**Background**
People eat and work on the sofa, bent over a table at seat height. We want a lift-top coffee table. Its surface comes up and toward the sitter, and the table stores what usually lies about on it. It is sold flat-packed in the lower middle of the market, so cost matters a good deal. We expect to sell 20,000 a year.

**Goals**
- Closed, the top is 380 to 480 mm high, near the height of a sofa seat.
- Raised, it is 520 to 650 mm high and at least 200 mm nearer the sitter. It stays level within 1 degree on the way.
- One hand at the sitter's edge opens or closes it with no more than 40 N. It stays up and stays down by itself.
- There is closed storage with at least 500 x 400 x 120 mm clear, and open storage on two levels. The upper level carries 5 kg.

**Constraints**
- Footprint when closed: at most 1100 x 550 mm.
- Mass: at most 20 kg, so that one adult can shift it.
- Closed, the top carries 40 kg anywhere.
- Raised, it carries 10 kg at its middle. The empty table must not tip when a sitter leans on the raised top with 180 N, 50 mm in from the middle of the edge.
- With the table held, the raised top withstands a 150 N pull toward the sitter. A foot withstands a 100 N knock.
- The buyer builds it with a screwdriver within 45 minutes.
- Use is indoors, in dry rooms.
- The maker works panels, solid wood, sheet metal, wire, bar and tube, welds, coats and assembles. It buys boards, mouldings, castings, springs, glass, textiles and catalogue fittings from regular suppliers.

## Design

**What the raised top asks for**

The sides are named from the room: "near" faces the room, and "far" is the sofa side, where the sitter is. Raised, the top hangs out over the sitter's knees, so tipping limits the reach. The hand force limits the weight that the mechanism may leave to the user. The 40 kg acts only on the closed top and should bypass the mechanism.

**A box with one third fixed**

If the whole top lifted, everything on it would have to travel too. I fix 335 mm of the 1000 mm length over an open bay with a shelf, and lift the other 662 mm over a closed bin. The gap between them is 3 mm. The body is 1000 x 500 mm with walls 190 mm high.

All boards are 15 mm melamine-faced particleboard, a light one of type P2. At 12 mm, the 12 mm deep bore of a standard cam would break through. At 18 mm, the boards would add 3 kg. MDF has a more even core for edge holes and bands, but it is heavy: 26 litres x 0.75 kg = 19.5 kg of board alone, and about 23 kg for the table. At 0.6 kg per litre, the particleboard weighs 15.6 kg.

**Up and toward the sitter, always level**

A top hinged at one edge tilts. Vertical columns with slides need two motions and can jam. A parallelogram at each end of the bin does both motions with four plain pivots.

The arms are 200 mm between pivots. Closed, they slope 14.2 degrees; raised, they lean 8.5 degrees past upright. The travel is 200 x (0.148 + 0.970) = 223 mm and the rise is 200 x (0.989 - 0.245) = 149 mm. Arms of 180 mm would just miss the 200 mm of travel. Arms of 250 mm would carry the edge so far out that the table tips at about 175 N.

Folded, the two arms of a hinge lie only 17 mm apart between centres. Play of 0.1 mm in each pivot can then tilt the top by 0.2 / 17.1, or 0.7 degrees. A hand at the grip also loads the pivots with about 342 / 17 = 20 times its force, so each pivot is greased. A 14 mm tube, welded between the near arms, keeps the two hinges in step when somebody lifts one corner. It runs close under the top and leaves about 138 mm above the bin's floor.

**Springs that help without throwing the lid open**

The moving weight, about 40 N, is all that the hand may supply, and friction comes on top. A gas spring runs from each near arm to its top bracket, and closing shortens it from 181 to 127 mm. A bought unit of 60 N rising to 77 N, with 60 mm of stroke, fits with 2 to 4 mm to spare at each end. It is damped both ways.

The near arm's upper pivot sits 9 mm beside its shank. This gives the spring a 25 mm lever when closed; a straight arm would give 17 mm. Two springs bring 2 x 76 N x 0.025 m = 3.8 Nm against the weight's 7.8 Nm. The lid therefore stays shut without a latch, and the hand lifts the rest.

Closed, the top lies flush with the far wall and only 1 mm above it, so fingers couldn't get under a plain edge. A rounded beech strip, 160 x 15 x 15 mm and painted like the legs, is screwed to the middle of the sitter's edge as a grip. It gives them a ledge 15 mm deep.

**Past upright, onto a stop**

A lock released at the hinges would need a second hand. Since the arms pass upright, the weight and the springs both press them onto their stops. Each stop is a pin in a nylon sleeve on the near arm, which meets a lug on the wall bracket 27 mm below the bin's rim.

A 150 N pull puts about 15 Nm into each near arm at the pin's hole. The section there has 121 mm³, so the stress is about 125 MPa. The arms are 16 x 3 mm S355. When the sitter leans in, a far arm takes 90 N x 284 / 69 + 45 N = 415 N in compression, against a buckling load of about 1,860 N. An arm 2 mm thick would buckle at about 550 N, which is too close.

**Feet under the load**

With the top raised, the table's centre of mass lies 56 mm from the middle, toward the sitter. The far feet touch the floor 268 mm from the middle, so the table rights itself with 19.1 kg x 9.81 x 0.212 m = 40 Nm. A sitter leaning 50 mm in has a lever of 156 mm and tips it at 255 N. At the very edge it takes 193 N, and on the front of the grip 180 N. Far feet at 232 mm would let so light a table tip at 173 N, which is 7 N short, and at 137 N at the very edge. With the far legs placed and splayed like the near ones, the feet would stand at 218 mm and it would tip at about 150 N. So the far legs stand further out and splay straight toward the sitter, while the near ones splay to the corners.

The legs are turned beech, splayed 22 degrees by a wedge-shaped steel plate with an M8 weld nut. A leg stops at any turn, so its glide is domed.

**Made at 20,000 a year**

- Boards are cut and drilled on a router, and the edges that show are banded. Each is cut 1 mm short at a banded edge. Blind holes in a face stop at 12 mm.
- Brackets and leg plates are stamped from strip. The wall bracket and the top bracket each serve both ends of the bin, so each needs one die.
- Arms are blanked, and their pivot holes are reamed to 8 mm for 7.9 mm rivets.
- Rivets, studs and stop pins are cold headed.
- Cams, dowels, screws, washers, nuts, glides, bumpers, edge band and gas springs are bought.

**Two stages of assembly**

The factory bands the boards, screws the grip to the lift top, welds the tube to the near arms, rivets and greases the pivots, and bolts on the springs. The lift is packed as one unit.

The buyer joins the divider and the right end to the far wall, then adds the near wall, left end and fixed top, with 14 cams in all. The bottom is screwed on. The lift goes into the bin and is screwed to its end walls, and the lift top is screwed to the brackets. Leg plates, legs and shelf come last.

**Check against the brief**

- Footprint: met, 1000 x 538 mm over the far feet.
- Heights: met, 427 mm closed and 576 mm raised.
- Travel: met, 223 mm.
- Level: to be tested. Pivot play alone gives 0.7 degrees at the worst point, which is closed, and errors in the holes' spacing add to it.
- Hand force: not shown yet, and to be tested. The estimate leaves out the catch and only just keeps to the limit. For a lid of MDF, 47 N on 70 N springs, I estimate 38 N to open and 39 N to close with fresh grease, up to 42 N with springs 10% off and up to 46 N with aged grease. This lid's weight is 40 / 47 = 0.85 of that and its springs are 60 / 70 = 0.86, and friction falls with them. That leaves 33 N to open and 34 N to close, up to 36 N with springs off and up to 40 N with aged grease. The catch's own weight and force would come on top. With aged grease nothing is left for them, so the springs must be worked out again with the catch, to keep both under 40 N.
- Stays up and down by itself: met. Closed, the weight's 7.8 Nm outdoes the springs' 3.8 Nm; raised, both press the arms onto their stops.
- Closed storage: met, about 575 x 470 x 138 mm between the hinges and under the tube.
- Open storage: met. The shelf splits the bay in two, and 5 kg stresses it by about 0.2 MPa.
- 40 kg on the closed top: met in the boards' strength, to be tested in their sag, the hold of their screws and the leg plates. The worst place on the top itself is the lift top's free edge beside the fixed top. Taking a 250 mm strip over 482 mm, 400 N gives 5 MPa, against the 11 MPa that a P2 board must hold, and about 8 mm of sag. The bumpers pass the load to the walls. Over a corner, the nearest leg takes about 500 N, which puts 500 N x 0.068 m = 34 Nm into its plate.
- 10 kg on the raised top: met. Its middle, at 223 mm, lies inside the far feet at 268 mm, and it puts 49 N x 84 / 69 + 25 N = 84 N into each far arm, against the 1,860 N above.
- Leaning with 180 N: met, tips at 255 N.
- 150 N pull: met in the arms by the sum above; the whole hinge is to be tested.
- Knock on a foot: to be tested. It puts 20 Nm into the leg plate.
- Mass: met as drawn, about 19.1 kg, but not yet shown for the finished table. That leaves 0.9 kg for the catch and the covers, so the whole must be weighed with them.
- Building time: to be tested. The buyer drives 51 screws.
- Dry rooms: met, P2 is a board for dry interiors.
- Cost: not costed.

Two weak spots remain, and both could hurt someone. With no lock, a level push of roughly 50 N starts a loaded top closing, and it then runs down into the dampers. It needs a catch that the closing hand releases at the edge. How the release reaches the hinges from the grip, and what force it takes, has to be worked out. The folded arms pass close to each other inside the bin, where fingers could be caught. Each hinge needs a cover that keeps them out and lets the tube pass. A flat guard beside the hinge would leave it open above, where the arms come down, so the cover's shape has to be worked out too.

The model that follows still lacks the catch and the covers. Both hold up its release.

design.py (build123d, millimetres) builds the pieces and their assembly, and ends with product, the parts list, where each made piece names the folder of its shop programs. Its other words: bodies: what moves as one, the first standing still; joins: how the copies of a body hold; joints: a tree, each at 0 in the pose drawn; flexible: thin and springy; stops: copies that meet at the end of a range; loops: pins that close a linkage; order: each copy with the way it comes from, and how far; show: about six seconds of the product at work; carries: the load of its use; yearly: how many are made in a year; spec: the ratings, loads, sizes and flows of such a product.

FILE: design.py
from math import asin, cos, degrees, radians, sin, tan

from build123d import *


# Carcass: melamine-faced particleboard, with an ABS band on each edge that stays in sight; the sizes are those over the bands
LENGTH, DEPTH, T = 1000, 500, 15
WALL_H, BAY_W, TOP_GAP = 190, 305, 3
BAND, EDGE = 1, 0.5  # the band's thickness, and its scraped edges
BIN_D = DEPTH - 2 * T
FIXED_W = BAY_W + 2 * T
LIFT_W = LENGTH - FIXED_W - TOP_GAP
NEAR_W = LENGTH - BAY_W - T
FAR_W = LENGTH - T  # one far wall closes bin and bay
SHELF_PLAY, SHELF_SETBACK = 1, 3
SHELF_W, SHELF_D = BAY_W - 2 * SHELF_PLAY, DEPTH - T - SHELF_SETBACK - SHELF_PLAY
SHELF_Y = SHELF_SETBACK + (SHELF_D - DEPTH) / 2
BUMPER_D, BUMPER_H, BUMPER_SEAT, BUMPER_SUNK = 8, 3, 8.5, 2  # the lift top lands on four rubber bumpers
BUMPER_IN_X, BUMPER_IN_Y = 40, 9  # from the top's corners
GRIP_L, GRIP_D, GRIP_ROUND, GRIP_SCREW_X = 160, 15, 3, (-50, 50)  # a ledge for the fingers at the sitter's edge

# Fittings: 15 mm cam connectors at a drilling distance of 24, 8 x 30 dowels, 5 mm shelf pins
CAM_D, CAM_H, CAM_BACK = 15, 12, 24
BOLT_HOLE, BOLT_THREAD, BOLT_TIP, BOLT_PILOT = 8, 4.2, 11, 3  # the bolt for a 3 mm hole
DOWEL_D, DOWEL_L, DOWEL_IN_FACE, DOWEL_SEAT = 8, 30, 10, 10.5
PIN_D, PIN_L = 5, 16
PIN_RIBS = 5.1  # over the ribs that grip the hole; drawn as a plain shank
FACE_HOLE = 12  # the deepest hole in a board's face
CAM_Z = (-50, 50)  # from the middle of a wall, where its dowel sits
TOP_CAM_Y, TOP_DOWEL_Y = (-160, 160), (-128, 128)
PIN_Y, PIN_Z = (-190, 170), -3
RECESS_D, RECESS_DEPTH, RECESS_IN = 12, 3, 2  # under the shelf: they keep the pins in and the shelf on
BASE_SCREW_Y, BASE_DOWEL_Y = (-160, 160), (-128, 128)
NEAR_SCREW_X, FAR_SCREW_X = (-80, 400), (-400, 0, 400)
BASE_SCREW, HINGE_SCREW, PLATE_SCREW = (4, 40), (3.5, 13), (4.2, 13)
BASE_PILOT, HINGE_PILOT, PLATE_PILOT = 2.8, 2.5, 3
CLEAR_HOLE, HINGE_HOLE, CORNER = 4.5, 4, 4

LEG_L, LEG_TOP, LEG_FOOT, LEG_ROUND, SPLAY = 200, 45, 30, 3, 22
LEG_INSET = 80
FAR_INSET_X, FAR_INSET_Y = 50, 50  # the far pair stands further out and splays straight under the raised top, against tipping
PAD_D, PAD_T, PAD_R = 28, 5, 24  # a glide that stands true however far its leg is turned in
STEM_RIBS, STEM_L, STEM_HOLE, STEM_DEPTH = 6.1, 12, 6, 14  # the glide's ribbed stem; drawn as a plain shank
HANGER_D, HANGER_IN, HANGER_OUT, HANGER_PILOT, HANGER_DEPTH = 8, 45, 15, 6, 46  # M8 x 60 hanger bolt
PLATE_T, PLATE_R, PLATE_W, PLATE_SEAT, PLATE_FOOT = 3, 3, 60, 60, 22
PLATE_HOLE_OUT, PLATE_HOLE_PITCH, HANGER_HOLE = 13, 44, 10
WELD_NUT_H, RELIEF_D, RELIEF_DEPTH = 10, 20, 8  # the plate's nut, and its room in the bottom

# Lift hinges: parallelograms. The gas springs hold the top on its stops past centre; closed, its weight outweighs them
SHEET, BEND_R = 2, 1.5
HINGE_Y, HINGE_Z, PITCH = 110, 20, 70  # the middle between the lower pivots, from the middle of the wall
BRACKET_L, BRACKET_H, BRACKET_UP, BRIDGE_L, STAND_OFF = 176, 50, 5, 102, 8
BRACKET_SCREW_X, BRACKET_SCREW_PITCH = (-80, -60, 60, 80), 34
ARM_L, ARM_W, ARM_T, LEAN = 200, 16, 3, 8.5  # raised, the arms lean past upright
CRANK = 2.5  # the near arm's shank leans this much less, which gives the gas spring a long lever when the top is down
HEAD_W, HEAD_R, NECK_R = 20, 7, 3  # the near arm's head, which takes its upper pivot and the cross tube
CROSS_D, CROSS_WALL, CROSS_OUT, DRAIN_D = 14, 1.5, 19, 6  # the cross tube keeps the hinges in step, close under the top
DROP, WEB_H, FLANGE_W = 27, 36, 22  # upper pivots under the top, and their angle
WEB_L, WEB_END = 188, 16  # the web tapers toward its ends
RAIL_L, RAIL_SCREWS, RAIL_SCREW_IN = 284, (-135, -117, 117, 135), 13  # screws clear of cross tube and gas spring
STOP_AT, LUG_H = 43, 48  # opening stop: a sleeved pin on the near arm meets a lug down in the bin, away from fingers
SLEEVE_D, SLEEVE_BORE, SLEEVE_L, STOP_SHOULDER, STOP_HEAD, STOP_HEAD_H = 14, 8.2, 4.5, 4.6, 12, 1.5  # the nylon sleeve, and the pin inside it
PIVOT_HOLE, PIVOT_PLAY, RIVET_HEAD, RIVET_HEAD_H, RIVET_ROUND = 8, 0.1, 13, 2.5, 2
PIVOT_D = PIVOT_HOLE - PIVOT_PLAY
TAIL_D, TAIL_HOLE, SET_D, SET_H = 6, 6.2, 8.5, 1.5  # riveted ends
WASHER_D, WASHER_BORE, WASHER_T = 16, 8.4, 1.6
WAVE_T, WAVE_GAP = 0.5, 0.9  # a wave washer, 1.6 high when free, holds each arm against its rivet's head and never goes solid
STUD_D, STUD_AT, JOURNAL_D, STUD_THREAD, STUD_PITCH, STUD_THREAD_L = 8, 160, 6, 4, 0.7, 7.5
NUT_WASHER_T, END_PLAY = 1, 0.3
STRUT_IN, ANCHOR, ANCHOR_UP = 28, 160, 14  # the strut's axis from the wall; its upper stud from the near pivot
TUBE_D, TUBE_L, ROD_D, ROD_L = 15, 92, 6, 80  # 6/15 gas spring, its rod
EYE_D, EYE_L, EYE_T, EYE_HOLE = 13, 13, 3, 6.2

# Places
SIN, COS = sin(radians(SPLAY)), cos(radians(SPLAY))
Z_SEAT = (LEG_L + PAD_T - PAD_R) * COS + PAD_R
Z_UNDER = Z_SEAT + PLATE_SEAT / 2 * SIN + PLATE_T / 2 * (1 + COS)
Z_WALL = Z_UNDER + T + WALL_H / 2
Z_RIM = Z_WALL + WALL_H / 2
Z_SHUT = Z_RIM + BUMPER_H - BUMPER_SUNK
X_RIGHT, Y_FAR = (LENGTH - T) / 2, (DEPTH - T) / 2
X_LEFT, X_DIVIDER = -X_RIGHT, -X_RIGHT + BAY_W + T
X_NEAR, X_FAR = (LENGTH - NEAR_W) / 2, (LENGTH - FAR_W) / 2
X_FIXED, X_LIFT = (FIXED_W - LENGTH) / 2, (LENGTH - LIFT_W) / 2
X_HINGE = {-1: X_DIVIDER + T / 2, 1: X_RIGHT - T / 2}
SIDES = (-1, 1)

ARM_WAY, SHANK_WAY = (Vector(0, sin(radians(a)), cos(radians(a))) for a in (LEAN, LEAN - CRANK))
SHUT = asin((Z_SHUT - DROP - Z_WALL - HINGE_Z) / ARM_L)  # the closed arms' slope
SWING = 90 + LEAN - degrees(SHUT)
TRAVEL, RISE = ARM_L * (ARM_WAY.Y + cos(SHUT)), ARM_L * (ARM_WAY.Z - sin(SHUT))
LOWER = [Vector(0, HINGE_Y + s * PITCH / 2, Z_WALL + HINGE_Z) for s in SIDES]
UPPER = [p + ARM_WAY * ARM_L for p in LOWER]
SHANK_L, HEEL = ARM_L * cos(radians(CRANK)), ARM_L * sin(radians(CRANK))  # the upper pivot, along the shank and beside it
CROSS_AT = UPPER[0] + Vector(0, -SHANK_WAY.Z, SHANK_WAY.Y) * CROSS_OUT
STOP_PIN, ARM_STUD = LOWER[0] + SHANK_WAY * STOP_AT, LOWER[0] + SHANK_WAY * STUD_AT
TOP_STUD = UPPER[0] + (0, ANCHOR, ANCHOR_UP)
STRUT_WAY = (TOP_STUD - ARM_STUD).normalized()
LUG_W = 2 * (HINGE_Y - STOP_PIN.Y) - SLEEVE_D
RAIL_AT = UPPER[0] + (0, ANCHOR / 2, 0)
WEB_IN = STAND_OFF + SHEET  # faces of a hinge, from its wall
ARM_IN = WEB_IN + WAVE_GAP + WASHER_T
ARM_MID = ARM_IN + ARM_T / 2
CROSS_L = X_HINGE[1] - X_HINGE[-1] - 2 * (ARM_IN + ARM_T)
SHOULDER = ARM_IN + ARM_T - WEB_IN
JOURNAL_L = EYE_T + END_PLAY
COLLAR_IN, NUT_IN = STRUT_IN - JOURNAL_L / 2, STRUT_IN + JOURNAL_L / 2

X, Y, Z = Vector(1, 0, 0), Vector(0, 1, 0), Vector(0, 0, 1)
ON_FACE = (Align.CENTER, Align.CENTER, Align.MIN)
UNDER_FACE = (Align.CENTER, Align.CENTER, Align.MAX)
BRACKET_HOLES = [(x, BRACKET_UP + s * BRACKET_SCREW_PITCH / 2) for x in BRACKET_SCREW_X for s in SIDES]
RAIL_HOLES = [(s * x, y) for x, y in ((ANCHOR / 2, 0), (ANCHOR / 2 - PITCH, 0), (ANCHOR / 2, ANCHOR_UP)) for s in SIDES]
NEAR_ARM_PIVOTS = [(0, 0), (SHANK_L, -HEEL)]
NEAR_ARM_HOLES = [(TAIL_HOLE, (STOP_AT, 0)), (TAIL_HOLE, (STUD_AT, 0)), (DRAIN_D, (SHANK_L, CROSS_OUT - HEEL))]
BUMPERS = [Vector(a * (LIFT_W / 2 - BUMPER_IN_X), b * (DEPTH / 2 - BUMPER_IN_Y), -T / 2) for b in SIDES for a in SIDES]
GRIP_SCREWS = [(x, DEPTH / 2, 0) for x in GRIP_SCREW_X]
BASE_SCREWS = ([(x, y) for x in (X_LEFT, X_DIVIDER, X_RIGHT) for y in BASE_SCREW_Y]
               + [(x, -Y_FAR) for x in NEAR_SCREW_X] + [(x, Y_FAR) for x in FAR_SCREW_X])
BASE_DOWELS = [(x, y) for x in (X_LEFT, X_DIVIDER, X_RIGHT) for y in BASE_DOWEL_Y]
LEGS = [Pos(a * (LENGTH / 2 - x), b * (DEPTH / 2 - y), Z_SEAT) * Rot(Z=b * (90 - a * turn)) * Rot(Y=-SPLAY)
        for b, x, y, turn in ((-1, LEG_INSET, LEG_INSET, 45), (1, FAR_INSET_X, FAR_INSET_Y, 0)) for a in SIDES]

# Each board's finished size, and the edges that its band covers
ALL_ROUND = [X, Y, -X, -Y]
BOARDS = {
    "Bottom": ((LENGTH, DEPTH, T), ALL_ROUND),
    "Left end": ((T, DEPTH, WALL_H), [-Y, Y]),
    "Divider": ((T, BIN_D, WALL_H), []),
    "Right end": ((T, BIN_D, WALL_H), [Z]),
    "Near wall": ((NEAR_W, T, WALL_H), [Z, -X, X]),
    "Far wall": ((FAR_W, T, WALL_H), [Z, X]),
    "Fixed top": ((FIXED_W, DEPTH, T), ALL_ROUND),
    "Lift top": ((LIFT_W, DEPTH, T), ALL_ROUND),
    "Shelf": ((SHELF_W, SHELF_D, T), [-Y]),
}

# Middle lines of the bent pieces
FOOT_WAY, FOOT_UP = Vector(COS, 0, -SIN), Vector(SIN, 0, COS)
INNER = Vector(-PLATE_SEAT / 2, 0, PLATE_T / 2 + PLATE_SEAT * tan(radians(SPLAY)))
OUTER = Vector(PLATE_SEAT / 2, 0, PLATE_T / 2)
PLATE_LINE = [(v.X, v.Z) for v in (INNER - FOOT_WAY * PLATE_FOOT, INNER, Vector(INNER.X, 0, OUTER.Z),
                                   OUTER, OUTER + FOOT_WAY * PLATE_FOOT)]
PLATE_HOLES = [Location(Plane(p + Y * s * PLATE_HOLE_PITCH / 2 - FOOT_UP * PLATE_T / 2, z_dir=-FOOT_UP))
               for p in (INNER - FOOT_WAY * PLATE_HOLE_OUT, OUTER + FOOT_WAY * PLATE_HOLE_OUT) for s in SIDES]
HALF_HAT = [(BRIDGE_L / 2, STAND_OFF + SHEET / 2), (BRIDGE_L / 2, SHEET / 2), (BRACKET_L / 2, SHEET / 2)]
HAT_LINE = [(-x, z) for x, z in HALF_HAT[::-1]] + HALF_HAT
RAIL_LINE = [(DROP - WEB_H, SHEET / 2), (DROP - SHEET / 2, SHEET / 2), (DROP - SHEET / 2, FLANGE_W)]


def panel(name, mode=Mode.ADD):
    """A board as it is cut: short of its finished size by its bands."""
    size, edges = BOARDS[name]
    with Locations(sum(edges, Vector()) * -BAND / 2):
        Box(*[s - BAND * sum(abs(e.dot(way)) for e in edges) for s, way in zip(size, (X, Y, Z))], mode=mode)


def bore(d, depth, face, points):
    """Blind holes in the face that looks toward `face`."""
    with Locations([Plane(p, z_dir=face) for p in points]):
        Hole(d / 2, depth)


def cam_holes(edge, face, points):
    """A bolt's hole in the edge, and the cam's bore that meets it from the face."""
    bore(BOLT_HOLE, CAM_BACK, edge, points)
    bore(CAM_D, CAM_H, face, [Vector(p) - edge * CAM_BACK + face * T / 2 for p in points])


def edge_dowels(edge, points):
    bore(DOWEL_D, DOWEL_L - DOWEL_IN_FACE, edge, points)


def base_pilots(points):
    bore(BASE_PILOT, BASE_SCREW[1] - T + 2, -Z, [(x, y, -WALL_H / 2) for x, y in points])


def end_joint(edge, face, middle):
    """An upright edge: two cams with a dowel between them."""
    cam_holes(edge, face, [middle + Z * z for z in CAM_Z])
    edge_dowels(edge, [middle])


def end_seat(face, middle):
    """Where an upright edge butts on a face: two bolts' pilots and a dowel's hole."""
    bore(BOLT_PILOT, FACE_HOLE, face, [Vector(middle) + Z * z for z in CAM_Z])
    bore(DOWEL_D, DOWEL_SEAT, face, [middle])


def base_joint():
    base_pilots([(0, y) for y in BASE_SCREW_Y])
    edge_dowels(-Z, [(0, y, -WALL_H / 2) for y in BASE_DOWEL_Y])


def bay_side(face):
    """A side of the bay: the fixed top's joint and the shelf pins' holes."""
    cam_holes(Z, face, [(0, y, WALL_H / 2) for y in TOP_CAM_Y])
    edge_dowels(Z, [(0, y, WALL_H / 2) for y in TOP_DOWEL_Y])
    bore(PIN_D, PIN_L / 2, face, [face * T / 2 + (0, y, PIN_Z) for y in PIN_Y])


def hinge_pilots(face):
    bore(HINGE_PILOT, FACE_HOLE, face, [face * T / 2 + (0, HINGE_Y + y, HINGE_Z + z) for y, z in BRACKET_HOLES])


def make_bottom():
    with BuildPart() as p:
        panel("Bottom")
        with Locations([Plane((x, y, -T / 2), z_dir=-Z) for x, y in BASE_SCREWS]):
            CounterSinkHole(CLEAR_HOLE / 2, BASE_SCREW[0], counter_sink_angle=90)
        bore(DOWEL_D, DOWEL_SEAT, Z, [(x, y, T / 2) for x, y in BASE_DOWELS])
        pilots = [(leg * hole).position for leg in LEGS for hole in PLATE_HOLES]
        bore(PLATE_PILOT, FACE_HOLE, -Z, [(v.X, v.Y, -T / 2) for v in pilots])
        nuts = [(leg * Pos(Z=(Z_UNDER - Z_SEAT) / COS)).position for leg in LEGS]
        bore(RELIEF_D, RELIEF_DEPTH, -Z, [(v.X, v.Y, -T / 2) for v in nuts])
    return p.part


def make_left_end():
    with BuildPart() as p:
        panel("Left end")
        end_seat(X, (T / 2, Y_FAR, 0))
        bay_side(X)
        base_joint()
    return p.part


def make_divider():
    with BuildPart() as p:
        panel("Divider")
        for s in SIDES:
            end_joint(Y * s, -X, Y * s * BIN_D / 2)
        bay_side(-X)
        base_joint()
        hinge_pilots(X)
    return p.part


def make_right_end():
    with BuildPart() as p:
        panel("Right end")
        for s in SIDES:
            end_joint(Y * s, -X, Y * s * BIN_D / 2)
        base_joint()
        hinge_pilots(-X)
    return p.part


def make_near_wall():
    with BuildPart() as p:
        panel("Near wall")
        for x in (X_DIVIDER, X_RIGHT):
            end_seat(Y, (x - X_NEAR, T / 2, 0))
        base_pilots([(x - X_NEAR, 0) for x in NEAR_SCREW_X])
    return p.part


def make_far_wall():
    with BuildPart() as p:
        panel("Far wall")
        for x in (X_DIVIDER, X_RIGHT):
            end_seat(-Y, (x - X_FAR, -T / 2, 0))
        end_joint(-X, -Y, -X * FAR_W / 2)
        base_pilots([(x - X_FAR, 0) for x in FAR_SCREW_X])
    return p.part


def make_fixed_top():
    with BuildPart() as p:
        panel("Fixed top")
        for x in (X_LEFT, X_DIVIDER):
            bore(BOLT_PILOT, FACE_HOLE, -Z, [(x - X_FIXED, y, -T / 2) for y in TOP_CAM_Y])
            bore(DOWEL_D, DOWEL_SEAT, -Z, [(x - X_FIXED, y, -T / 2) for y in TOP_DOWEL_Y])
    return p.part


def make_lift_top():
    with BuildPart() as p:
        panel("Lift top")
        bore(BUMPER_SEAT, BUMPER_SUNK, -Z, BUMPERS)
        bore(BASE_PILOT, BASE_SCREW[1] - GRIP_D + 2, Y, GRIP_SCREWS)
        for s in SIDES:
            x = X_HINGE[s] - s * (STAND_OFF + RAIL_SCREW_IN) - X_LIFT
            bore(HINGE_PILOT, FACE_HOLE, -Z, [(x, RAIL_AT.Y + y - TRAVEL, -T / 2) for y in RAIL_SCREWS])
    return p.part


def make_shelf():
    with BuildPart() as p:
        panel("Shelf")
        bore(RECESS_D, RECESS_DEPTH, -Z, [(s * (SHELF_W / 2 - RECESS_IN), y - SHELF_Y, -T / 2) for s in SIDES for y in PIN_Y])
    return p.part


def make_grip():
    """A strip for the fingers, its back on y = 0"""
    with BuildPart() as p:
        Box(GRIP_L, GRIP_D, T, align=(Align.CENTER, Align.MIN, Align.CENTER))
        fillet(p.edges().group_by(Axis.Y)[-1], GRIP_ROUND)
        with Locations([Plane((x, GRIP_D, 0), z_dir=Y) for x in GRIP_SCREW_X]):
            CounterSinkHole(CLEAR_HOLE / 2, BASE_SCREW[0], counter_sink_angle=90)
    return p.part


def make_leg():
    with BuildPart() as p:
        with BuildSketch(Plane.XZ) as half:
            Polygon((0, 0), (0, -LEG_L), (LEG_FOOT / 2, -LEG_L), (LEG_TOP / 2, 0), align=None)
            fillet(half.vertices().sort_by(Axis.X)[2], LEG_ROUND)
        revolve(axis=Axis.Z)
        Hole(HANGER_PILOT / 2, HANGER_DEPTH)
        bore(STEM_HOLE, STEM_DEPTH, -Z, [(0, 0, -LEG_L)])
    return p.part


def make_leg_plate():
    """A wedge of strip, its seat on z = 0, for an M8 weld nut"""
    with BuildPart() as p:
        with BuildSketch(Plane.XZ):
            with BuildLine():
                FilletPolyline(PLATE_LINE, radius=PLATE_R + PLATE_T / 2)
            trace(line_width=PLATE_T)
        extrude(amount=PLATE_W / 2, both=True)
        corners = p.edges().filter_by(Axis((0, 0, 0), FOOT_UP)).sort_by(Axis.X)
        fillet(corners[:2] + corners[-2:], CORNER)
        Hole(HANGER_HOLE / 2)
        with Locations(PLATE_HOLES):
            Hole(CLEAR_HOLE / 2, PLATE_T)
    return p.part


def make_wall_bracket():
    """A hat section that serves either side, with the stop's lug on its bridge; z = 0 lies on the wall."""
    with BuildPart() as p:
        with BuildSketch(Plane.XZ.offset(-BRACKET_UP)):
            with BuildLine():
                FilletPolyline(HAT_LINE, radius=BEND_R + SHEET / 2)
            trace(line_width=SHEET)
        extrude(amount=BRACKET_H / 2, both=True)
        corners = p.edges().filter_by(Axis.Z).group_by(Axis.X)
        fillet(corners[0] + corners[-1], CORNER)
        with Locations((0, 0, STAND_OFF)):
            Box(LUG_W, LUG_H, SHEET, align=(Align.CENTER, Align.MIN, Align.MIN))
        fillet([e for e in p.edges().filter_by(Axis.Z) if abs(e.center().X) < LUG_W / 2 + 1], CORNER)
        with Locations(BRACKET_HOLES):
            Hole(HINGE_HOLE / 2)
        with GridLocations(PITCH, 0, 2, 1):
            Hole(TAIL_HOLE / 2)
    return p.part


def make_top_bracket():
    """An angle that serves either side, so three holes of its web stay free"""
    with BuildPart() as p:
        with BuildSketch(Plane.YZ):
            with BuildLine():
                FilletPolyline(RAIL_LINE, radius=BEND_R + SHEET / 2)
            trace(line_width=SHEET)
        extrude(amount=RAIL_L / 2, both=True)
        with BuildSketch():
            Polygon((WEB_L / 2, DROP - WEB_H), (RAIL_L / 2, DROP - WEB_H), (RAIL_L / 2, DROP - WEB_END), align=None)
            mirror(about=Plane.YZ)
        extrude(amount=SHEET, both=True, mode=Mode.SUBTRACT)
        web = p.edges().filter_by(Axis.Z).group_by(Axis.Y)
        fillet(p.edges().filter_by(Axis.Y).group_by(Axis.Z)[-1] + web[0] + web[1], CORNER)
        with Locations(RAIL_HOLES):
            Hole(TAIL_HOLE / 2)
        bore(HINGE_HOLE, SHEET, Y, [(x, DROP, RAIL_SCREW_IN) for x in RAIL_SCREWS])
    return p.part


def make_far_arm():
    with BuildPart() as p:
        with BuildSketch():
            SlotCenterPoint((ARM_L / 2, 0), (ARM_L, 0), ARM_W)
        extrude(amount=ARM_T / 2, both=True)
        with Locations((0, 0), (ARM_L, 0)):
            Hole(PIVOT_HOLE / 2)
    return p.part

def make_near_arm():
    with BuildPart() as p:
        with BuildSketch() as outline:
            SlotCenterPoint((SHANK_L / 2, 0), (SHANK_L, 0), ARM_W)
            with Locations((SHANK_L, CROSS_OUT / 2 - HEEL)):
                RectangleRounded(HEAD_W, CROSS_OUT + HEAD_W, HEAD_R)
            fillet(outline.vertices().sort_by_distance((SHANK_L - HEAD_W / 2, 0, 0))[:2], NECK_R)
        extrude(amount=ARM_T / 2, both=True)
        with Locations(NEAR_ARM_PIVOTS):
            Hole(PIVOT_HOLE / 2)
        for d, at in NEAR_ARM_HOLES:
            with Locations(at):
                Hole(d / 2)
    return p.part


def make_cross_tube():
    with BuildPart() as p:
        Cylinder(CROSS_D / 2, CROSS_L, align=ON_FACE)
        Hole(CROSS_D / 2 - CROSS_WALL)
    return p.part


def stack(z, *steps):
    """Cylinders (diameter, length) one on another, from z upward."""
    for d, length in steps:
        with Locations((0, 0, z)):
            Cylinder(d / 2, length, align=ON_FACE)
        z += length


def tail(grip, riveted):
    """A shank through the sheet under z = 0: with its set head, or with the plain length that forms it."""
    end = (SET_D, SET_H) if riveted else (TAIL_D, SET_H * (SET_D / TAIL_D) ** 2)
    stack(-grip - end[1], end, (TAIL_D, grip))


def make_pivot_rivet(riveted=True):
    with BuildPart() as p:
        tail(SHEET, riveted)
        stack(0, (PIVOT_D, SHOULDER), (RIVET_HEAD, RIVET_HEAD_H))
        fillet(p.edges().sort_by(Axis.Z)[-1], RIVET_ROUND)
    return p.part


def make_stop_pin(riveted=True):
    with BuildPart() as p:
        tail(ARM_T, riveted)
        stack(0, (STUD_D, STOP_SHOULDER), (STOP_HEAD, STOP_HEAD_H))
    return p.part


def stud(grip, collar, riveted):
    """A spacing collar, a journal for the strut's eye, and an M4 end for the nut, whose washer seats on the journal."""
    with BuildPart() as p:
        tail(grip, riveted)
        stack(0, (STUD_D, collar), (JOURNAL_D, JOURNAL_L), (STUD_THREAD, STUD_THREAD_L))
    return p.part


def make_arm_stud(riveted=True):
    return stud(ARM_T, COLLAR_IN - ARM_IN - ARM_T, riveted)


def make_bracket_stud(riveted=True):
    return stud(SHEET, COLLAR_IN - WEB_IN, riveted)

# Bought parts
def make_band(name):
    """The band of a board as it is trimmed; one of the two, if its edges don't meet."""
    with BuildPart() as p:
        Box(*BOARDS[name][0])
        chamfer([e for e in p.edges() if e.length > 2 * T], EDGE)
        panel(name, Mode.SUBTRACT)
        if name == "Lift top":  # the grip's screws pass through
            bore(CLEAR_HOLE, 2 * BAND, Y, GRIP_SCREWS)
    return p.solids().sort_by(Axis.Y)[0]


def make_bumper():
    with BuildPart() as p:
        Cone(BUMPER_D / 2 - 0.65, BUMPER_D / 2, BUMPER_H, align=UNDER_FACE)
    return p.part


def make_floor_pad():
    with BuildPart() as p:
        Cylinder(PAD_D / 2, PAD_T, align=UNDER_FACE)
        with Locations((0, 0, PAD_R - PAD_T)):
            Sphere(PAD_R, mode=Mode.INTERSECT)
        stack(0, (STEM_RIBS, STEM_L))
    return p.part


def strut_half(d, length):
    """A flat eye on a round body along x."""
    with BuildPart() as p:
        Cylinder(EYE_D / 2, EYE_T)
        Box(EYE_L, ROD_D, EYE_T, align=(Align.MIN, Align.CENTER, Align.CENTER))
        Hole(EYE_HOLE / 2)
        with BuildSketch(Plane.YZ.offset(EYE_L)):
            Circle(d / 2)
        extrude(amount=length)
    return p.part


def make_strut_tube():
    with BuildPart() as p:
        add(strut_half(TUBE_D, TUBE_L))
        fillet(p.edges().filter_by(GeomType.CIRCLE).group_by(SortBy.RADIUS)[-1], 2)
        bore(ROD_D + 0.1, TUBE_L - 4, X, [(EYE_L + TUBE_L, 0, 0)])
    return p.part


def make_strut_rod():
    return strut_half(ROD_D, ROD_L)


def make_cam():
    """Locked, about the head of a bolt that comes from +x; its mouth looks the other way."""
    with BuildPart() as p:
        stack(T / 2 - CAM_H, (CAM_D - 0.3, CAM_H))
        with Locations((0, 0, 3.5)):
            Cylinder(4.05, CAM_H, align=UNDER_FACE, mode=Mode.SUBTRACT)
            Box(CAM_D, 7, CAM_H, align=(Align.MAX, Align.CENTER, Align.MAX), mode=Mode.SUBTRACT)
        with Locations((0, -3, 0)):
            Box(CAM_D, CAM_D, 3.7, mode=Mode.SUBTRACT)
        with BuildSketch(Plane.XY.offset(T / 2)):
            Rectangle(8, 1.4)
            Rectangle(1.4, 6)
        extrude(amount=-2.5, mode=Mode.SUBTRACT)
    return p.part


def make_cam_bolt():
    with BuildPart() as p:
        stack(-BOLT_TIP, (BOLT_THREAD, BOLT_TIP), (7, CAM_BACK - 9), (3.5, 6), (6.5, 4))
    return p.part


def make_dowel():
    with BuildPart() as p:
        stack(0, (DOWEL_D, DOWEL_L))
        chamfer(p.edges().filter_by(GeomType.CIRCLE), 0.8)
    return p.part


def make_shelf_pin():
    with BuildPart() as p:
        stack(-PIN_L / 2, (PIN_RIBS, PIN_L / 2), (PIN_D, PIN_L / 2))
        chamfer(p.edges().group_by(Axis.Z)[0] + p.edges().group_by(Axis.Z)[-1], 0.5)
    return p.part


def make_weld_nut():
    """ISO 21670 M8: a hexagon on a round flange."""
    with BuildPart() as p:
        with BuildSketch():
            RegularPolygon(13 / 2, 6, major_radius=False)
        extrude(amount=WELD_NUT_H)
        stack(0, (22.5, 2))
        Hole(HANGER_D / 2)
    return p.part


def make_hanger_bolt():
    with BuildPart() as p:
        stack(-HANGER_IN, (HANGER_D, HANGER_IN + HANGER_OUT))
        chamfer(p.edges().filter_by(GeomType.CIRCLE), 0.8)
    return p.part


def screw(d, length, head):
    """A pointed shank under the outline of a head."""
    with BuildPart() as p:
        with BuildSketch(Plane.XZ):
            Polygon((0, -length), (d / 10, -length), (d / 2, 0.8 * d - length), *head, align=None)
        revolve(axis=Axis.Z)
    return p.part


def pan_screw(d, length):
    return screw(d, length, [(d / 2, 0), (0.95 * d, 0), (0.95 * d, 0.48 * d), (0.62 * d, 0.83 * d), (0, 0.83 * d)])


def wood_screw(d, length):
    return screw(d, length, [(d / 2, -d / 2), (d, 0), (0, 0)])


def washer(hole, d, thickness):
    with BuildPart() as p:
        stack(0, (d, thickness))
        Hole(hole / 2)
    return p.part


def make_lock_nut():
    with BuildPart() as p:
        with BuildSketch():
            RegularPolygon(7 / 2, 6, major_radius=False)
        extrude(amount=3.2)
        stack(3.2, (6.6, 1.8))
        Hole(STUD_THREAD / 2)
    return p.part


def spot(s, inward, point):
    """A point of the left (-1) or right (1) hinge, `inward` from its wall."""
    return point + X * (X_HINGE[s] - s * inward)


def on_hinge(s, inward, point):
    return Location(Plane(spot(s, inward, point), x_dir=Y * -s, z_dir=X * -s))


def link(s, inward, point, way):
    return Location(Plane(spot(s, inward, point), x_dir=way, z_dir=X))


def facing(point, way):
    return Location(Plane(point, z_dir=way))


# Joints of the carcass: the middle of the joint, the way into the edge, the face that takes the cams
END_JOINTS = [(Vector(x, s * BIN_D / 2, Z_WALL), Y * -s, -X) for s in (1, -1) for x in (X_DIVIDER, X_RIGHT)]
END_JOINTS += [(Vector(X_LEFT + T / 2, Y_FAR, Z_WALL), X, -Y)]
TOP_JOINTS = [(Vector(X_LEFT, 0, Z_RIM), -Z, X), (Vector(X_DIVIDER, 0, Z_RIM), -Z, -X)]
CAMS = ([(p + Z * z, way, face) for p, way, face in END_JOINTS for z in CAM_Z]
        + [(p + Y * y, way, face) for p, way, face in TOP_JOINTS for y in TOP_CAM_Y])
DOWELS = ([(p, way) for p, way, _ in END_JOINTS] + [(p + Y * y, way) for p, way, _ in TOP_JOINTS for y in TOP_DOWEL_Y]
          + [(Vector(x, y, Z_UNDER + T), Z) for x, y in BASE_DOWELS])
PINS = [((x + s * T / 2, y, Z_WALL + PIN_Z), X * s) for x, s in ((X_LEFT, 1), (X_DIVIDER, -1)) for y in PIN_Y]
SHELF_AT = (X_FIXED, SHELF_Y, Z_WALL + PIN_Z + (PIN_D + T) / 2 - RECESS_DEPTH)
BRACKET_AT = (LOWER[0] + LOWER[1]) / 2
LIFT_AT = Vector(X_LIFT, TRAVEL, Z_SHUT + RISE + T / 2)

if __name__ == "__main__":
    leg, hanger_bolt, floor_pad = make_leg(), make_hanger_bolt(), make_floor_pad()
    leg_plate, weld_nut = make_leg_plate(), make_weld_nut()
    wall_bracket, top_bracket, near_arm, far_arm = make_wall_bracket(), make_top_bracket(), make_near_arm(), make_far_arm()
    rivet, pivot_washer, wave_washer = make_pivot_rivet(), washer(WASHER_BORE, WASHER_D, WASHER_T), washer(WASHER_BORE, WASHER_D, WAVE_T)
    stop_pin, sleeve, nut_washer = make_stop_pin(), washer(SLEEVE_BORE, SLEEVE_D, SLEEVE_L), washer(4.3, 12, NUT_WASHER_T)
    arm_stud, bracket_stud, nut = make_arm_stud(), make_bracket_stud(), make_lock_nut()
    tube, rod, cam, cam_bolt = make_strut_tube(), make_strut_rod(), make_cam(), make_cam_bolt()
    dowel, shelf_pin, bumper, end_band = make_dowel(), make_shelf_pin(), make_bumper(), make_band("Left end")
    base_screw, hinge_screw, plate_screw = wood_screw(*BASE_SCREW), pan_screw(*HINGE_SCREW), pan_screw(*PLATE_SCREW)
    assembly = Compound(children=[
        Pos(0, 0, Z_UNDER + T / 2) * make_bottom(),  # Bottom-1
        Pos(X_LEFT, 0, Z_WALL) * make_left_end(),  # Left end-1
        Pos(X_DIVIDER, 0, Z_WALL) * make_divider(),  # Divider-1
        Pos(X_RIGHT, 0, Z_WALL) * make_right_end(),  # Right end-1
        Pos(X_NEAR, -Y_FAR, Z_WALL) * make_near_wall(),  # Near wall-1
        Pos(X_FAR, Y_FAR, Z_WALL) * make_far_wall(),  # Far wall-1
        Pos(X_FIXED, 0, Z_RIM + T / 2) * make_fixed_top(),  # Fixed top-1
        Pos(LIFT_AT) * make_lift_top(),  # Lift top-1
        Pos(SHELF_AT) * make_shelf(),  # Shelf-1
        Pos(0, 0, Z_UNDER + T / 2) * make_band("Bottom"),  # Bottom band-1
        *[Pos(X_LEFT, 0, Z_WALL) * Rot(Z=turn) * end_band for turn in (0, 180)],  # Left end band
        Pos(X_RIGHT, 0, Z_WALL) * make_band("Right end"),  # Right end band-1
        Pos(X_NEAR, -Y_FAR, Z_WALL) * make_band("Near wall"),  # Near wall band-1
        Pos(X_FAR, Y_FAR, Z_WALL) * make_band("Far wall"),  # Far wall band-1
        Pos(X_FIXED, 0, Z_RIM + T / 2) * make_band("Fixed top"),  # Fixed top band-1
        Pos(LIFT_AT) * make_band("Lift top"),  # Lift top band-1
        Pos(LIFT_AT + Y * DEPTH / 2) * make_grip(),  # Grip-1
        Pos(SHELF_AT) * make_band("Shelf"),  # Shelf band-1
        *[Pos(LIFT_AT + p + Z * BUMPER_SUNK) * bumper for p in BUMPERS],  # Bumper
        *[facing(p, way) * shelf_pin for p, way in PINS],  # Shelf pin
        *[Plane(p + way * CAM_BACK, x_dir=-way, z_dir=face) * cam for p, way, face in CAMS],  # Cam
        *[facing(p, way) * cam_bolt for p, way, _ in CAMS],  # Cam bolt
        *[facing(p - way * DOWEL_IN_FACE, way) * dowel for p, way in DOWELS],  # Dowel
        *[facing((x, y, Z_UNDER), -Z) * base_screw for x, y in BASE_SCREWS],  # Bottom screw
        *[facing(LIFT_AT + p + Y * GRIP_D, Y) * base_screw for p in GRIP_SCREWS],  # Bottom screw
        *[place * leg for place in LEGS],  # Leg
        *[place * leg_plate for place in LEGS],  # Leg plate
        *[place * Pos(Z=PLATE_T) * weld_nut for place in LEGS],  # Weld nut
        *[place * hanger_bolt for place in LEGS],  # Hanger bolt
        *[place * Pos(Z=-LEG_L) * floor_pad for place in LEGS],  # Floor pad
        *[place * hole * plate_screw for place in LEGS for hole in PLATE_HOLES],  # Plate screw
        *[on_hinge(s, 0, BRACKET_AT) * wall_bracket for s in SIDES],  # Wall bracket
        *[on_hinge(s, STAND_OFF, RAIL_AT) * top_bracket for s in SIDES],  # Top bracket
        *[link(s, ARM_MID, LOWER[0], SHANK_WAY) * near_arm for s in SIDES],  # Near arm
        on_hinge(-1, ARM_IN + ARM_T, CROSS_AT) * make_cross_tube(),  # Cross tube-1
        *[link(s, ARM_MID, LOWER[1], ARM_WAY) * far_arm for s in SIDES],  # Far arm
        *[on_hinge(s, WEB_IN, p) * rivet for s in SIDES for p in LOWER + UPPER],  # Pivot rivet
        *[on_hinge(s, WEB_IN, p) * wave_washer for s in SIDES for p in LOWER + UPPER],  # Wave washer
        *[on_hinge(s, WEB_IN + WAVE_GAP, p) * pivot_washer for s in SIDES for p in LOWER + UPPER],  # Pivot washer
        *[facing(spot(s, ARM_IN, STOP_PIN), X * s) * stop_pin for s in SIDES],  # Stop pin
        *[facing(spot(s, ARM_IN, STOP_PIN), X * s) * sleeve for s in SIDES],  # Stop sleeve
        *[on_hinge(s, ARM_IN + ARM_T, ARM_STUD) * arm_stud for s in SIDES],  # Arm stud
        *[on_hinge(s, WEB_IN, TOP_STUD) * bracket_stud for s in SIDES],  # Bracket stud
        *[link(s, STRUT_IN, ARM_STUD, STRUT_WAY) * tube for s in SIDES],  # Strut tube
        *[link(s, STRUT_IN, TOP_STUD, -STRUT_WAY) * rod for s in SIDES],  # Strut rod
        *[on_hinge(s, NUT_IN, p) * nut_washer for p in (ARM_STUD, TOP_STUD) for s in SIDES],  # Nut washer
        *[on_hinge(s, NUT_IN + NUT_WASHER_T, p) * nut for p in (ARM_STUD, TOP_STUD) for s in SIDES],  # Lock nut
        *[on_hinge(s, SHEET, BRACKET_AT) * Pos(x, y) * hinge_screw for s in SIDES for x, y in BRACKET_HOLES],  # Hinge screw
        *[facing(spot(s, STAND_OFF + RAIL_SCREW_IN, RAIL_AT + (0, y, DROP - SHEET)), -Z) * hinge_screw
          for s in SIDES for y in RAIL_SCREWS],  # Hinge screw
    ])


def copies(name, *numbers):
    return [f"{name}-{n}" for n in numbers]


def run(name, first, last):
    return copies(name, *range(first, last + 1))


def put(names, way, travel=40):
    return {"put": names, "from": way, "travel": travel}


def lock(first, last):
    """Each cam is pushed into its bore over the bolt's head and given half a turn clockwise."""
    return [{**put([f"Cam-{n}"], face, 20), "turn": {"at": p + way * CAM_BACK, "axis": face, "angle": 180}}
            for n, (p, way, face) in enumerate(CAMS, 1) if first <= n <= last]


def banded(name, *steps):
    """A board as it leaves the edge bander, and what is then fitted to it."""
    edges = BOARDS[name][1]
    bands = ([{"put": [f"{name} band-1"], "in_place": "wound"}] if edges is ALL_ROUND
             else [put([band], edge) for band, edge in zip(BANDS[name], edges)])
    return {"group": name.lower(), "steps": [{"put": [f"{name}-1"]}, *bands, *steps]}


def hinge_steps(n, s):
    """A hinge as the factory rivets it to its end of the welded frame, each pivot greased before its rivet goes in."""
    inward, near, far = X * -s, (4 * n - 3, 4 * n - 1), (4 * n - 2, 4 * n)
    return [put([f"Stop sleeve-{n}"], -inward), put([f"Stop pin-{n}"], -inward),
            put([f"Arm stud-{n}"], inward),
            put(copies("Pivot washer", *near), -inward), put(copies("Wave washer", *near), -inward),
            put([f"Wall bracket-{n}", f"Top bracket-{n}"], -inward),
            put(copies("Pivot rivet", *near), inward),
            put(copies("Wave washer", *far), inward), put(copies("Pivot washer", *far), inward),
            put([f"Far arm-{n}"], inward),
            put(copies("Pivot rivet", *far), inward),
            put([f"Bracket stud-{n}"], inward),
            put([f"Strut tube-{n}", f"Strut rod-{n}"], inward),
            put(copies("Nut washer", n, n + 2), inward),
            put(copies("Lock nut", n, n + 2), inward)]


def leg_steps(n, down):
    """The factory welds the nut on and drives hanger bolt and glide; the buyer screws the plate on and turns the leg in."""
    return [{"group": f"plate {n}", "steps": [{"put": [f"Leg plate-{n}"]}, put([f"Weld nut-{n}"], -down)]},
            {"group": f"leg {n}", "steps": [{"put": [f"Leg-{n}"]}, put([f"Hanger bolt-{n}"], -down, 60), put([f"Floor pad-{n}"], down)]},
            put([f"@plate {n}"], -Z), put(run("Plate screw", 4 * n - 3, 4 * n), -Z), put([f"@leg {n}"], down)]


def made(names, material, finish, **more):
    return {name: {"folder": name.lower().replace(" ", "_"), "material": material, "finish": finish, **more} for name in names}


def thread(d, pitch, z0, z1, male=True):
    return {"male": male, "d": d, "pitch": pitch, "from": [0, 0, z0], "to": [0, 0, z1]}


def stud_thread(seat):
    return [thread(STUD_THREAD, STUD_PITCH, NUT_IN - seat + STUD_PITCH, NUT_IN - seat + STUD_THREAD_L)]


HINGES = [(1, -1, "left"), (2, 1, "right")]
BANDS = {name: run(f"{name} band", 1, 2 if name == "Left end" else 1) for name, (_, edges) in BOARDS.items() if edges}
WIRE = "cold-heading steel C10C"
STRUT = "gas spring 6/15, 60 N rising to 77, 60 stroke, 183 between eyes, damped over the last 15 both ways, for any mounting position"

product = {
    "name": "Lift-top coffee table",
    "yearly": 20000,
    "pieces": {
        **made(BOARDS, "particleboard", "rosewood"),  # light P2 sheets, 600 kg/m3, faced with melamine in a wood decor
        **made(["Leg", "Grip"], "beech", "#3d2c33 paint"),
        **made(["Leg plate"], "mild steel S235", "zinc steel"),
        **made(["Wall bracket", "Top bracket"], "steel DC01", "black paint"),
        **made(["Near arm", "Far arm"], "structural steel S355", "black paint"),
        **made(["Cross tube"], "mild steel S235", "black paint"),
        **made(["Pivot rivet"], WIRE, "zinc steel", set=True),  # shoulder, head and washers run in NLGI 2 lithium grease
        **made(["Stop pin"], WIRE, "blackened steel", set=True),  # zinc, passivated black
        **made(["Arm stud"], WIRE, "zinc steel", set=True, threads=stud_thread(ARM_IN + ARM_T)),
        **made(["Bracket stud"], WIRE, "zinc steel", set=True, threads=stud_thread(WEB_IN)),
        "Strut tube": {"bought": STRUT, "material": "steel", "finish": "black paint", "grams": 55},
        "Strut rod": {"bought": STRUT, "material": "steel", "finish": "chrome", "grams": 20},
        **{f"{name} band": {"bought": f"edge band 15 x 1 with wood decor, cut for the {name.lower()}", "material": "ABS",
                            "finish": "rosewood", "flexible": True} for name in BANDS},
        "Floor pad": {"bought": "domed push-in glide 28 x 5, ribbed stem for a 6 mm hole", "material": "HDPE", "finish": "black plastic"},

        "Stop sleeve": {"bought": "nylon spacer 8.2 x 14 x 4.5", "material": "PA6", "finish": "black plastic"},
        "Bumper": {"bought": "FOOT 8x3"},
        "Cam": {"bought": "cam connector 15 x 12", "material": "zinc", "finish": "zinc"},  # its ramp draws the bolt tight; drawn as a round seat
        "Cam bolt": {"bought": "cam connector bolt 24, for a 3 mm hole", "material": "steel", "finish": "zinc steel",
                     "threads": [thread(BOLT_THREAD, -2, 0, -BOLT_TIP)]},
        "Weld nut": {"bought": "flanged weld nut M8, ISO 21670", "material": "steel", "finish": "zinc steel",  # plated with its plate
                     "threads": [thread(HANGER_D, 1.25, 0, WELD_NUT_H, male=False)]},
        "Hanger bolt": {"bought": "hanger bolt M8 x 60", "material": "steel", "finish": "zinc steel",
                        "threads": [thread(HANGER_D, 1.25, -5, HANGER_OUT), thread(HANGER_D, -3.6, -8, -HANGER_IN)]},
        "Dowel": {"bought": "fluted dowel 8 x 30", "material": "beech", "finish": "beech"},  # a push fit on its flutes; drawn plain
        "Shelf pin": {"bought": "ribbed shelf pin 5 x 16", "material": "steel", "finish": "zinc steel"},
        "Pivot washer": {"bought": "NYLON M8", "finish": "black plastic"},
        "Wave washer": {"bought": "DIN137 M8", "finish": "blackened steel"},
        "Nut washer": {"bought": "wide washer 4.3 x 12 x 1, ISO 7093", "material": "steel", "finish": "blackened steel"},
        "Lock nut": {"bought": "ISO10511 M4"},
        "Bottom screw": {"bought": "WOOD 4x40"},  # two more hold the grip
        "Hinge screw": {"bought": "TAPPING 3.5x13"},  # a pan-head chipboard screw
        "Plate screw": {"bought": "TAPPING 4.2x13"},  # a pan-head chipboard screw
    },
    "bodies": {
        "carcass": ["Bottom-1"],
        "top": ["Lift top-1", "Lift top band-1", *run("Bumper", 1, 4), *run("Top bracket", 1, 2), *run("Bracket stud", 1, 2),
                *run("Nut washer", 3, 4), *run("Lock nut", 3, 4), *run("Hinge screw", 17, 24),
                "Grip-1", *run("Bottom screw", 12, 13),
                *[c for name in ("Pivot rivet", "Pivot washer", "Wave washer") for c in copies(name, 3, 4, 7, 8)]],
        "near arms": ["Cross tube-1", *[c for name in ("Near arm", "Arm stud", "Stop pin", "Stop sleeve", "Nut washer", "Lock nut")
                                        for c in run(name, 1, 2)]],
        **{f"{side} far arm": [f"Far arm-{n}"] for n, _, side in HINGES},
        **{f"{side} {part}": [f"Strut {part}-{n}"] for n, _, side in HINGES for part in ("tube", "rod")},
    },
    "joins": [
        *[[f"Pivot rivet-{4 * n - k}", f"Wall bracket-{n}", "stake"] for n, _, _ in HINGES for k in (3, 2)],
        *[[f"Pivot rivet-{4 * n - k}", f"Top bracket-{n}", "stake"] for n, _, _ in HINGES for k in (1, 0)],
        *[[f"Arm stud-{n}", f"Near arm-{n}", "stake"] for n, _, _ in HINGES],
        *[[f"Stop pin-{n}", f"Near arm-{n}", "stake"] for n, _, _ in HINGES],
        *[["Cross tube-1", f"Near arm-{n}", "weld"] for n, _, _ in HINGES],  # MIG, all round, in a jig that holds the pivots in line
        *[[f"Bracket stud-{n}", f"Top bracket-{n}", "stake"] for n, _, _ in HINGES],
        *[[f"Weld nut-{n}", f"Leg plate-{n}", "weld"] for n in range(1, 5)],  # projection welded
        *[[f"Floor pad-{n}", f"Leg-{n}", "press"] for n in range(1, 5)],
        *[[band, f"{name}-1", "glue"] for name, bands in BANDS.items() for band in bands],  # hot melt
        *[[f"Bumper-{n}", "Lift top-1", "glue"] for n in range(1, 5)],  # self-adhesive
        *[[f"Shelf pin-{n}", "Left end-1" if n < 3 else "Divider-1", "press"] for n in range(1, 5)],
        *[["Shelf-1", f"Shelf pin-{n}", "rests"] for n in range(1, 5)],
    ],

    # The lift holds by itself at both stops: raised by the gas springs, past centre, and closed by the top's weight.
    # The other joints have no range of their own: the loops take them along with the lift
    "joints": [
        {"name": "lift", "type": "hinge", "on": "carcass", "moves": "near arms", "at": spot(-1, ARM_IN, LOWER[0]), "axis": X,
         "range": [0, SWING]},
        {"name": "level", "type": "hinge", "on": "near arms", "moves": "top", "at": spot(-1, ARM_IN, UPPER[0]), "axis": X},
        *[{"name": f"{side} far pivot", "type": "hinge", "on": "carcass", "moves": f"{side} far arm",
           "at": spot(s, ARM_IN, LOWER[1]), "axis": X} for _, s, side in HINGES],
        *[{"name": f"{side} strut eye", "type": "hinge", "on": "near arms", "moves": f"{side} tube",
           "at": spot(s, STRUT_IN, ARM_STUD), "axis": X} for _, s, side in HINGES],
        *[{"name": f"{side} strut", "type": "slide", "on": f"{side} tube", "moves": f"{side} rod",
           "at": spot(s, STRUT_IN, ARM_STUD), "axis": STRUT_WAY} for _, s, side in HINGES],
    ],
    "loops": [
        {"between": ["near arms", "carcass"], "at": spot(1, ARM_IN, LOWER[0]), "axis": X},
        {"between": ["near arms", "top"], "at": spot(1, ARM_IN, UPPER[0]), "axis": X},
        *[{"between": [f"{side} far arm", "top"], "at": spot(s, ARM_IN, UPPER[1]), "axis": X} for _, s, side in HINGES],
        *[{"between": [f"{side} rod", "top"], "at": spot(s, STRUT_IN, TOP_STUD), "axis": X} for _, s, side in HINGES],
    ],
    "stops": [
        *[{"joint": "lift", "at": 0, "between": [f"Stop sleeve-{n}", f"Wall bracket-{n}"]} for n, _, _ in HINGES],
        *[{"joint": "lift", "at": SWING, "between": [f"Bumper-{n}", "Near wall band-1" if n < 3 else "Far wall band-1"]} for n in range(1, 5)],
    ],
    "order": [
        {"group": "lift", "steps": [{"put": ["Cross tube-1"]}, *[put([f"Near arm-{n}"], X * s) for n, s, _ in HINGES],
                                    *[step for n, s, _ in HINGES for step in hinge_steps(n, s)]]},
        banded("Bottom"), banded("Right end"), banded("Shelf"),
        banded("Far wall", put(run("Cam bolt", 1, 4) + run("Dowel", 1, 2), -Y)),
        banded("Near wall", put(run("Cam bolt", 5, 8) + run("Dowel", 3, 4), Y)),
        banded("Left end", put(run("Cam bolt", 9, 10) + ["Dowel-5"], X)),
        banded("Fixed top", put(run("Cam bolt", 11, 14) + run("Dowel", 6, 9), -Z)),
        banded("Lift top", put(run("Bumper", 1, 4), -Z), put(["Grip-1"], Y), put(run("Bottom screw", 12, 13), Y, 50)),
        {"put": ["@far wall"]},
        put(["Divider-1"], -Y), *lock(1, 2),
        put(["@right end"], -Y), *lock(3, 4),
        put(["@near wall"], -Y), *lock(5, 8),
        put(["@left end"], -X), *lock(9, 10),
        put(["@fixed top"], Z), *lock(11, 14),
        put(run("Dowel", 10, 15), -Z),
        put(["@bottom"], -Z),
        put(run("Bottom screw", 1, len(BASE_SCREWS)), -Z, 50),
        put(["@lift"], Z, 150),
        *[{"put": run("Hinge screw", 8 * n - 7, 8 * n), "path": [X * -s * 60, Z * 300]} for n, s, _ in HINGES],
        put(["@lift top"], Z),
        put(run("Hinge screw", 17, 24), -Z, 90),
        *[step for n, place in enumerate(LEGS, 1) for step in leg_steps(n, -Plane(place).z_dir)],
        put(run("Shelf pin", 1, 2), X, 20),
        put(run("Shelf pin", 3, 4), -X, 20),
        {"put": ["@shelf"], "path": [Z * 2 * RECESS_DEPTH, -Y * DEPTH]},
    ],
    "show": [{"move": {"lift": SWING}, "seconds": 2.5}, {"move": {"lift": SWING}, "seconds": 1}, {"move": {"lift": 0}, "seconds": 2.5}],
    # Closed, 450 N press the lift top through its bumpers onto the walls; only its raised load is listed
    "carries": [{"on": ["Lift top-1"], "newtons": 110}, {"on": ["Fixed top-1"], "newtons": 450}, {"on": ["Shelf-1"], "newtons": 50}],
    "spec": {
        "size": [LENGTH, DEPTH + TRAVEL + GRIP_D, 576],
        "grams": 19100,  # in MDF it would weigh 23 kg
        "loads": [{"on": "Lift top-1", "newtons": 150, "way": Y},  # a pull against the stops, with the table held
                  {"on": "Lift top-1", "newtons": 200, "way": -Z, "at": LIFT_AT + (0, DEPTH / 2 - 50, T / 2)},  # a sitter leans on it
                  {"on": "Lift top-1", "newtons": 90, "way": X},  # a push from the side, until the table slides
                  {"on": "Leg-1", "newtons": 100, "way": X, "at": (LEGS[0] * Pos(Z=-LEG_L)).position}],  # a knock on a foot
    },
}
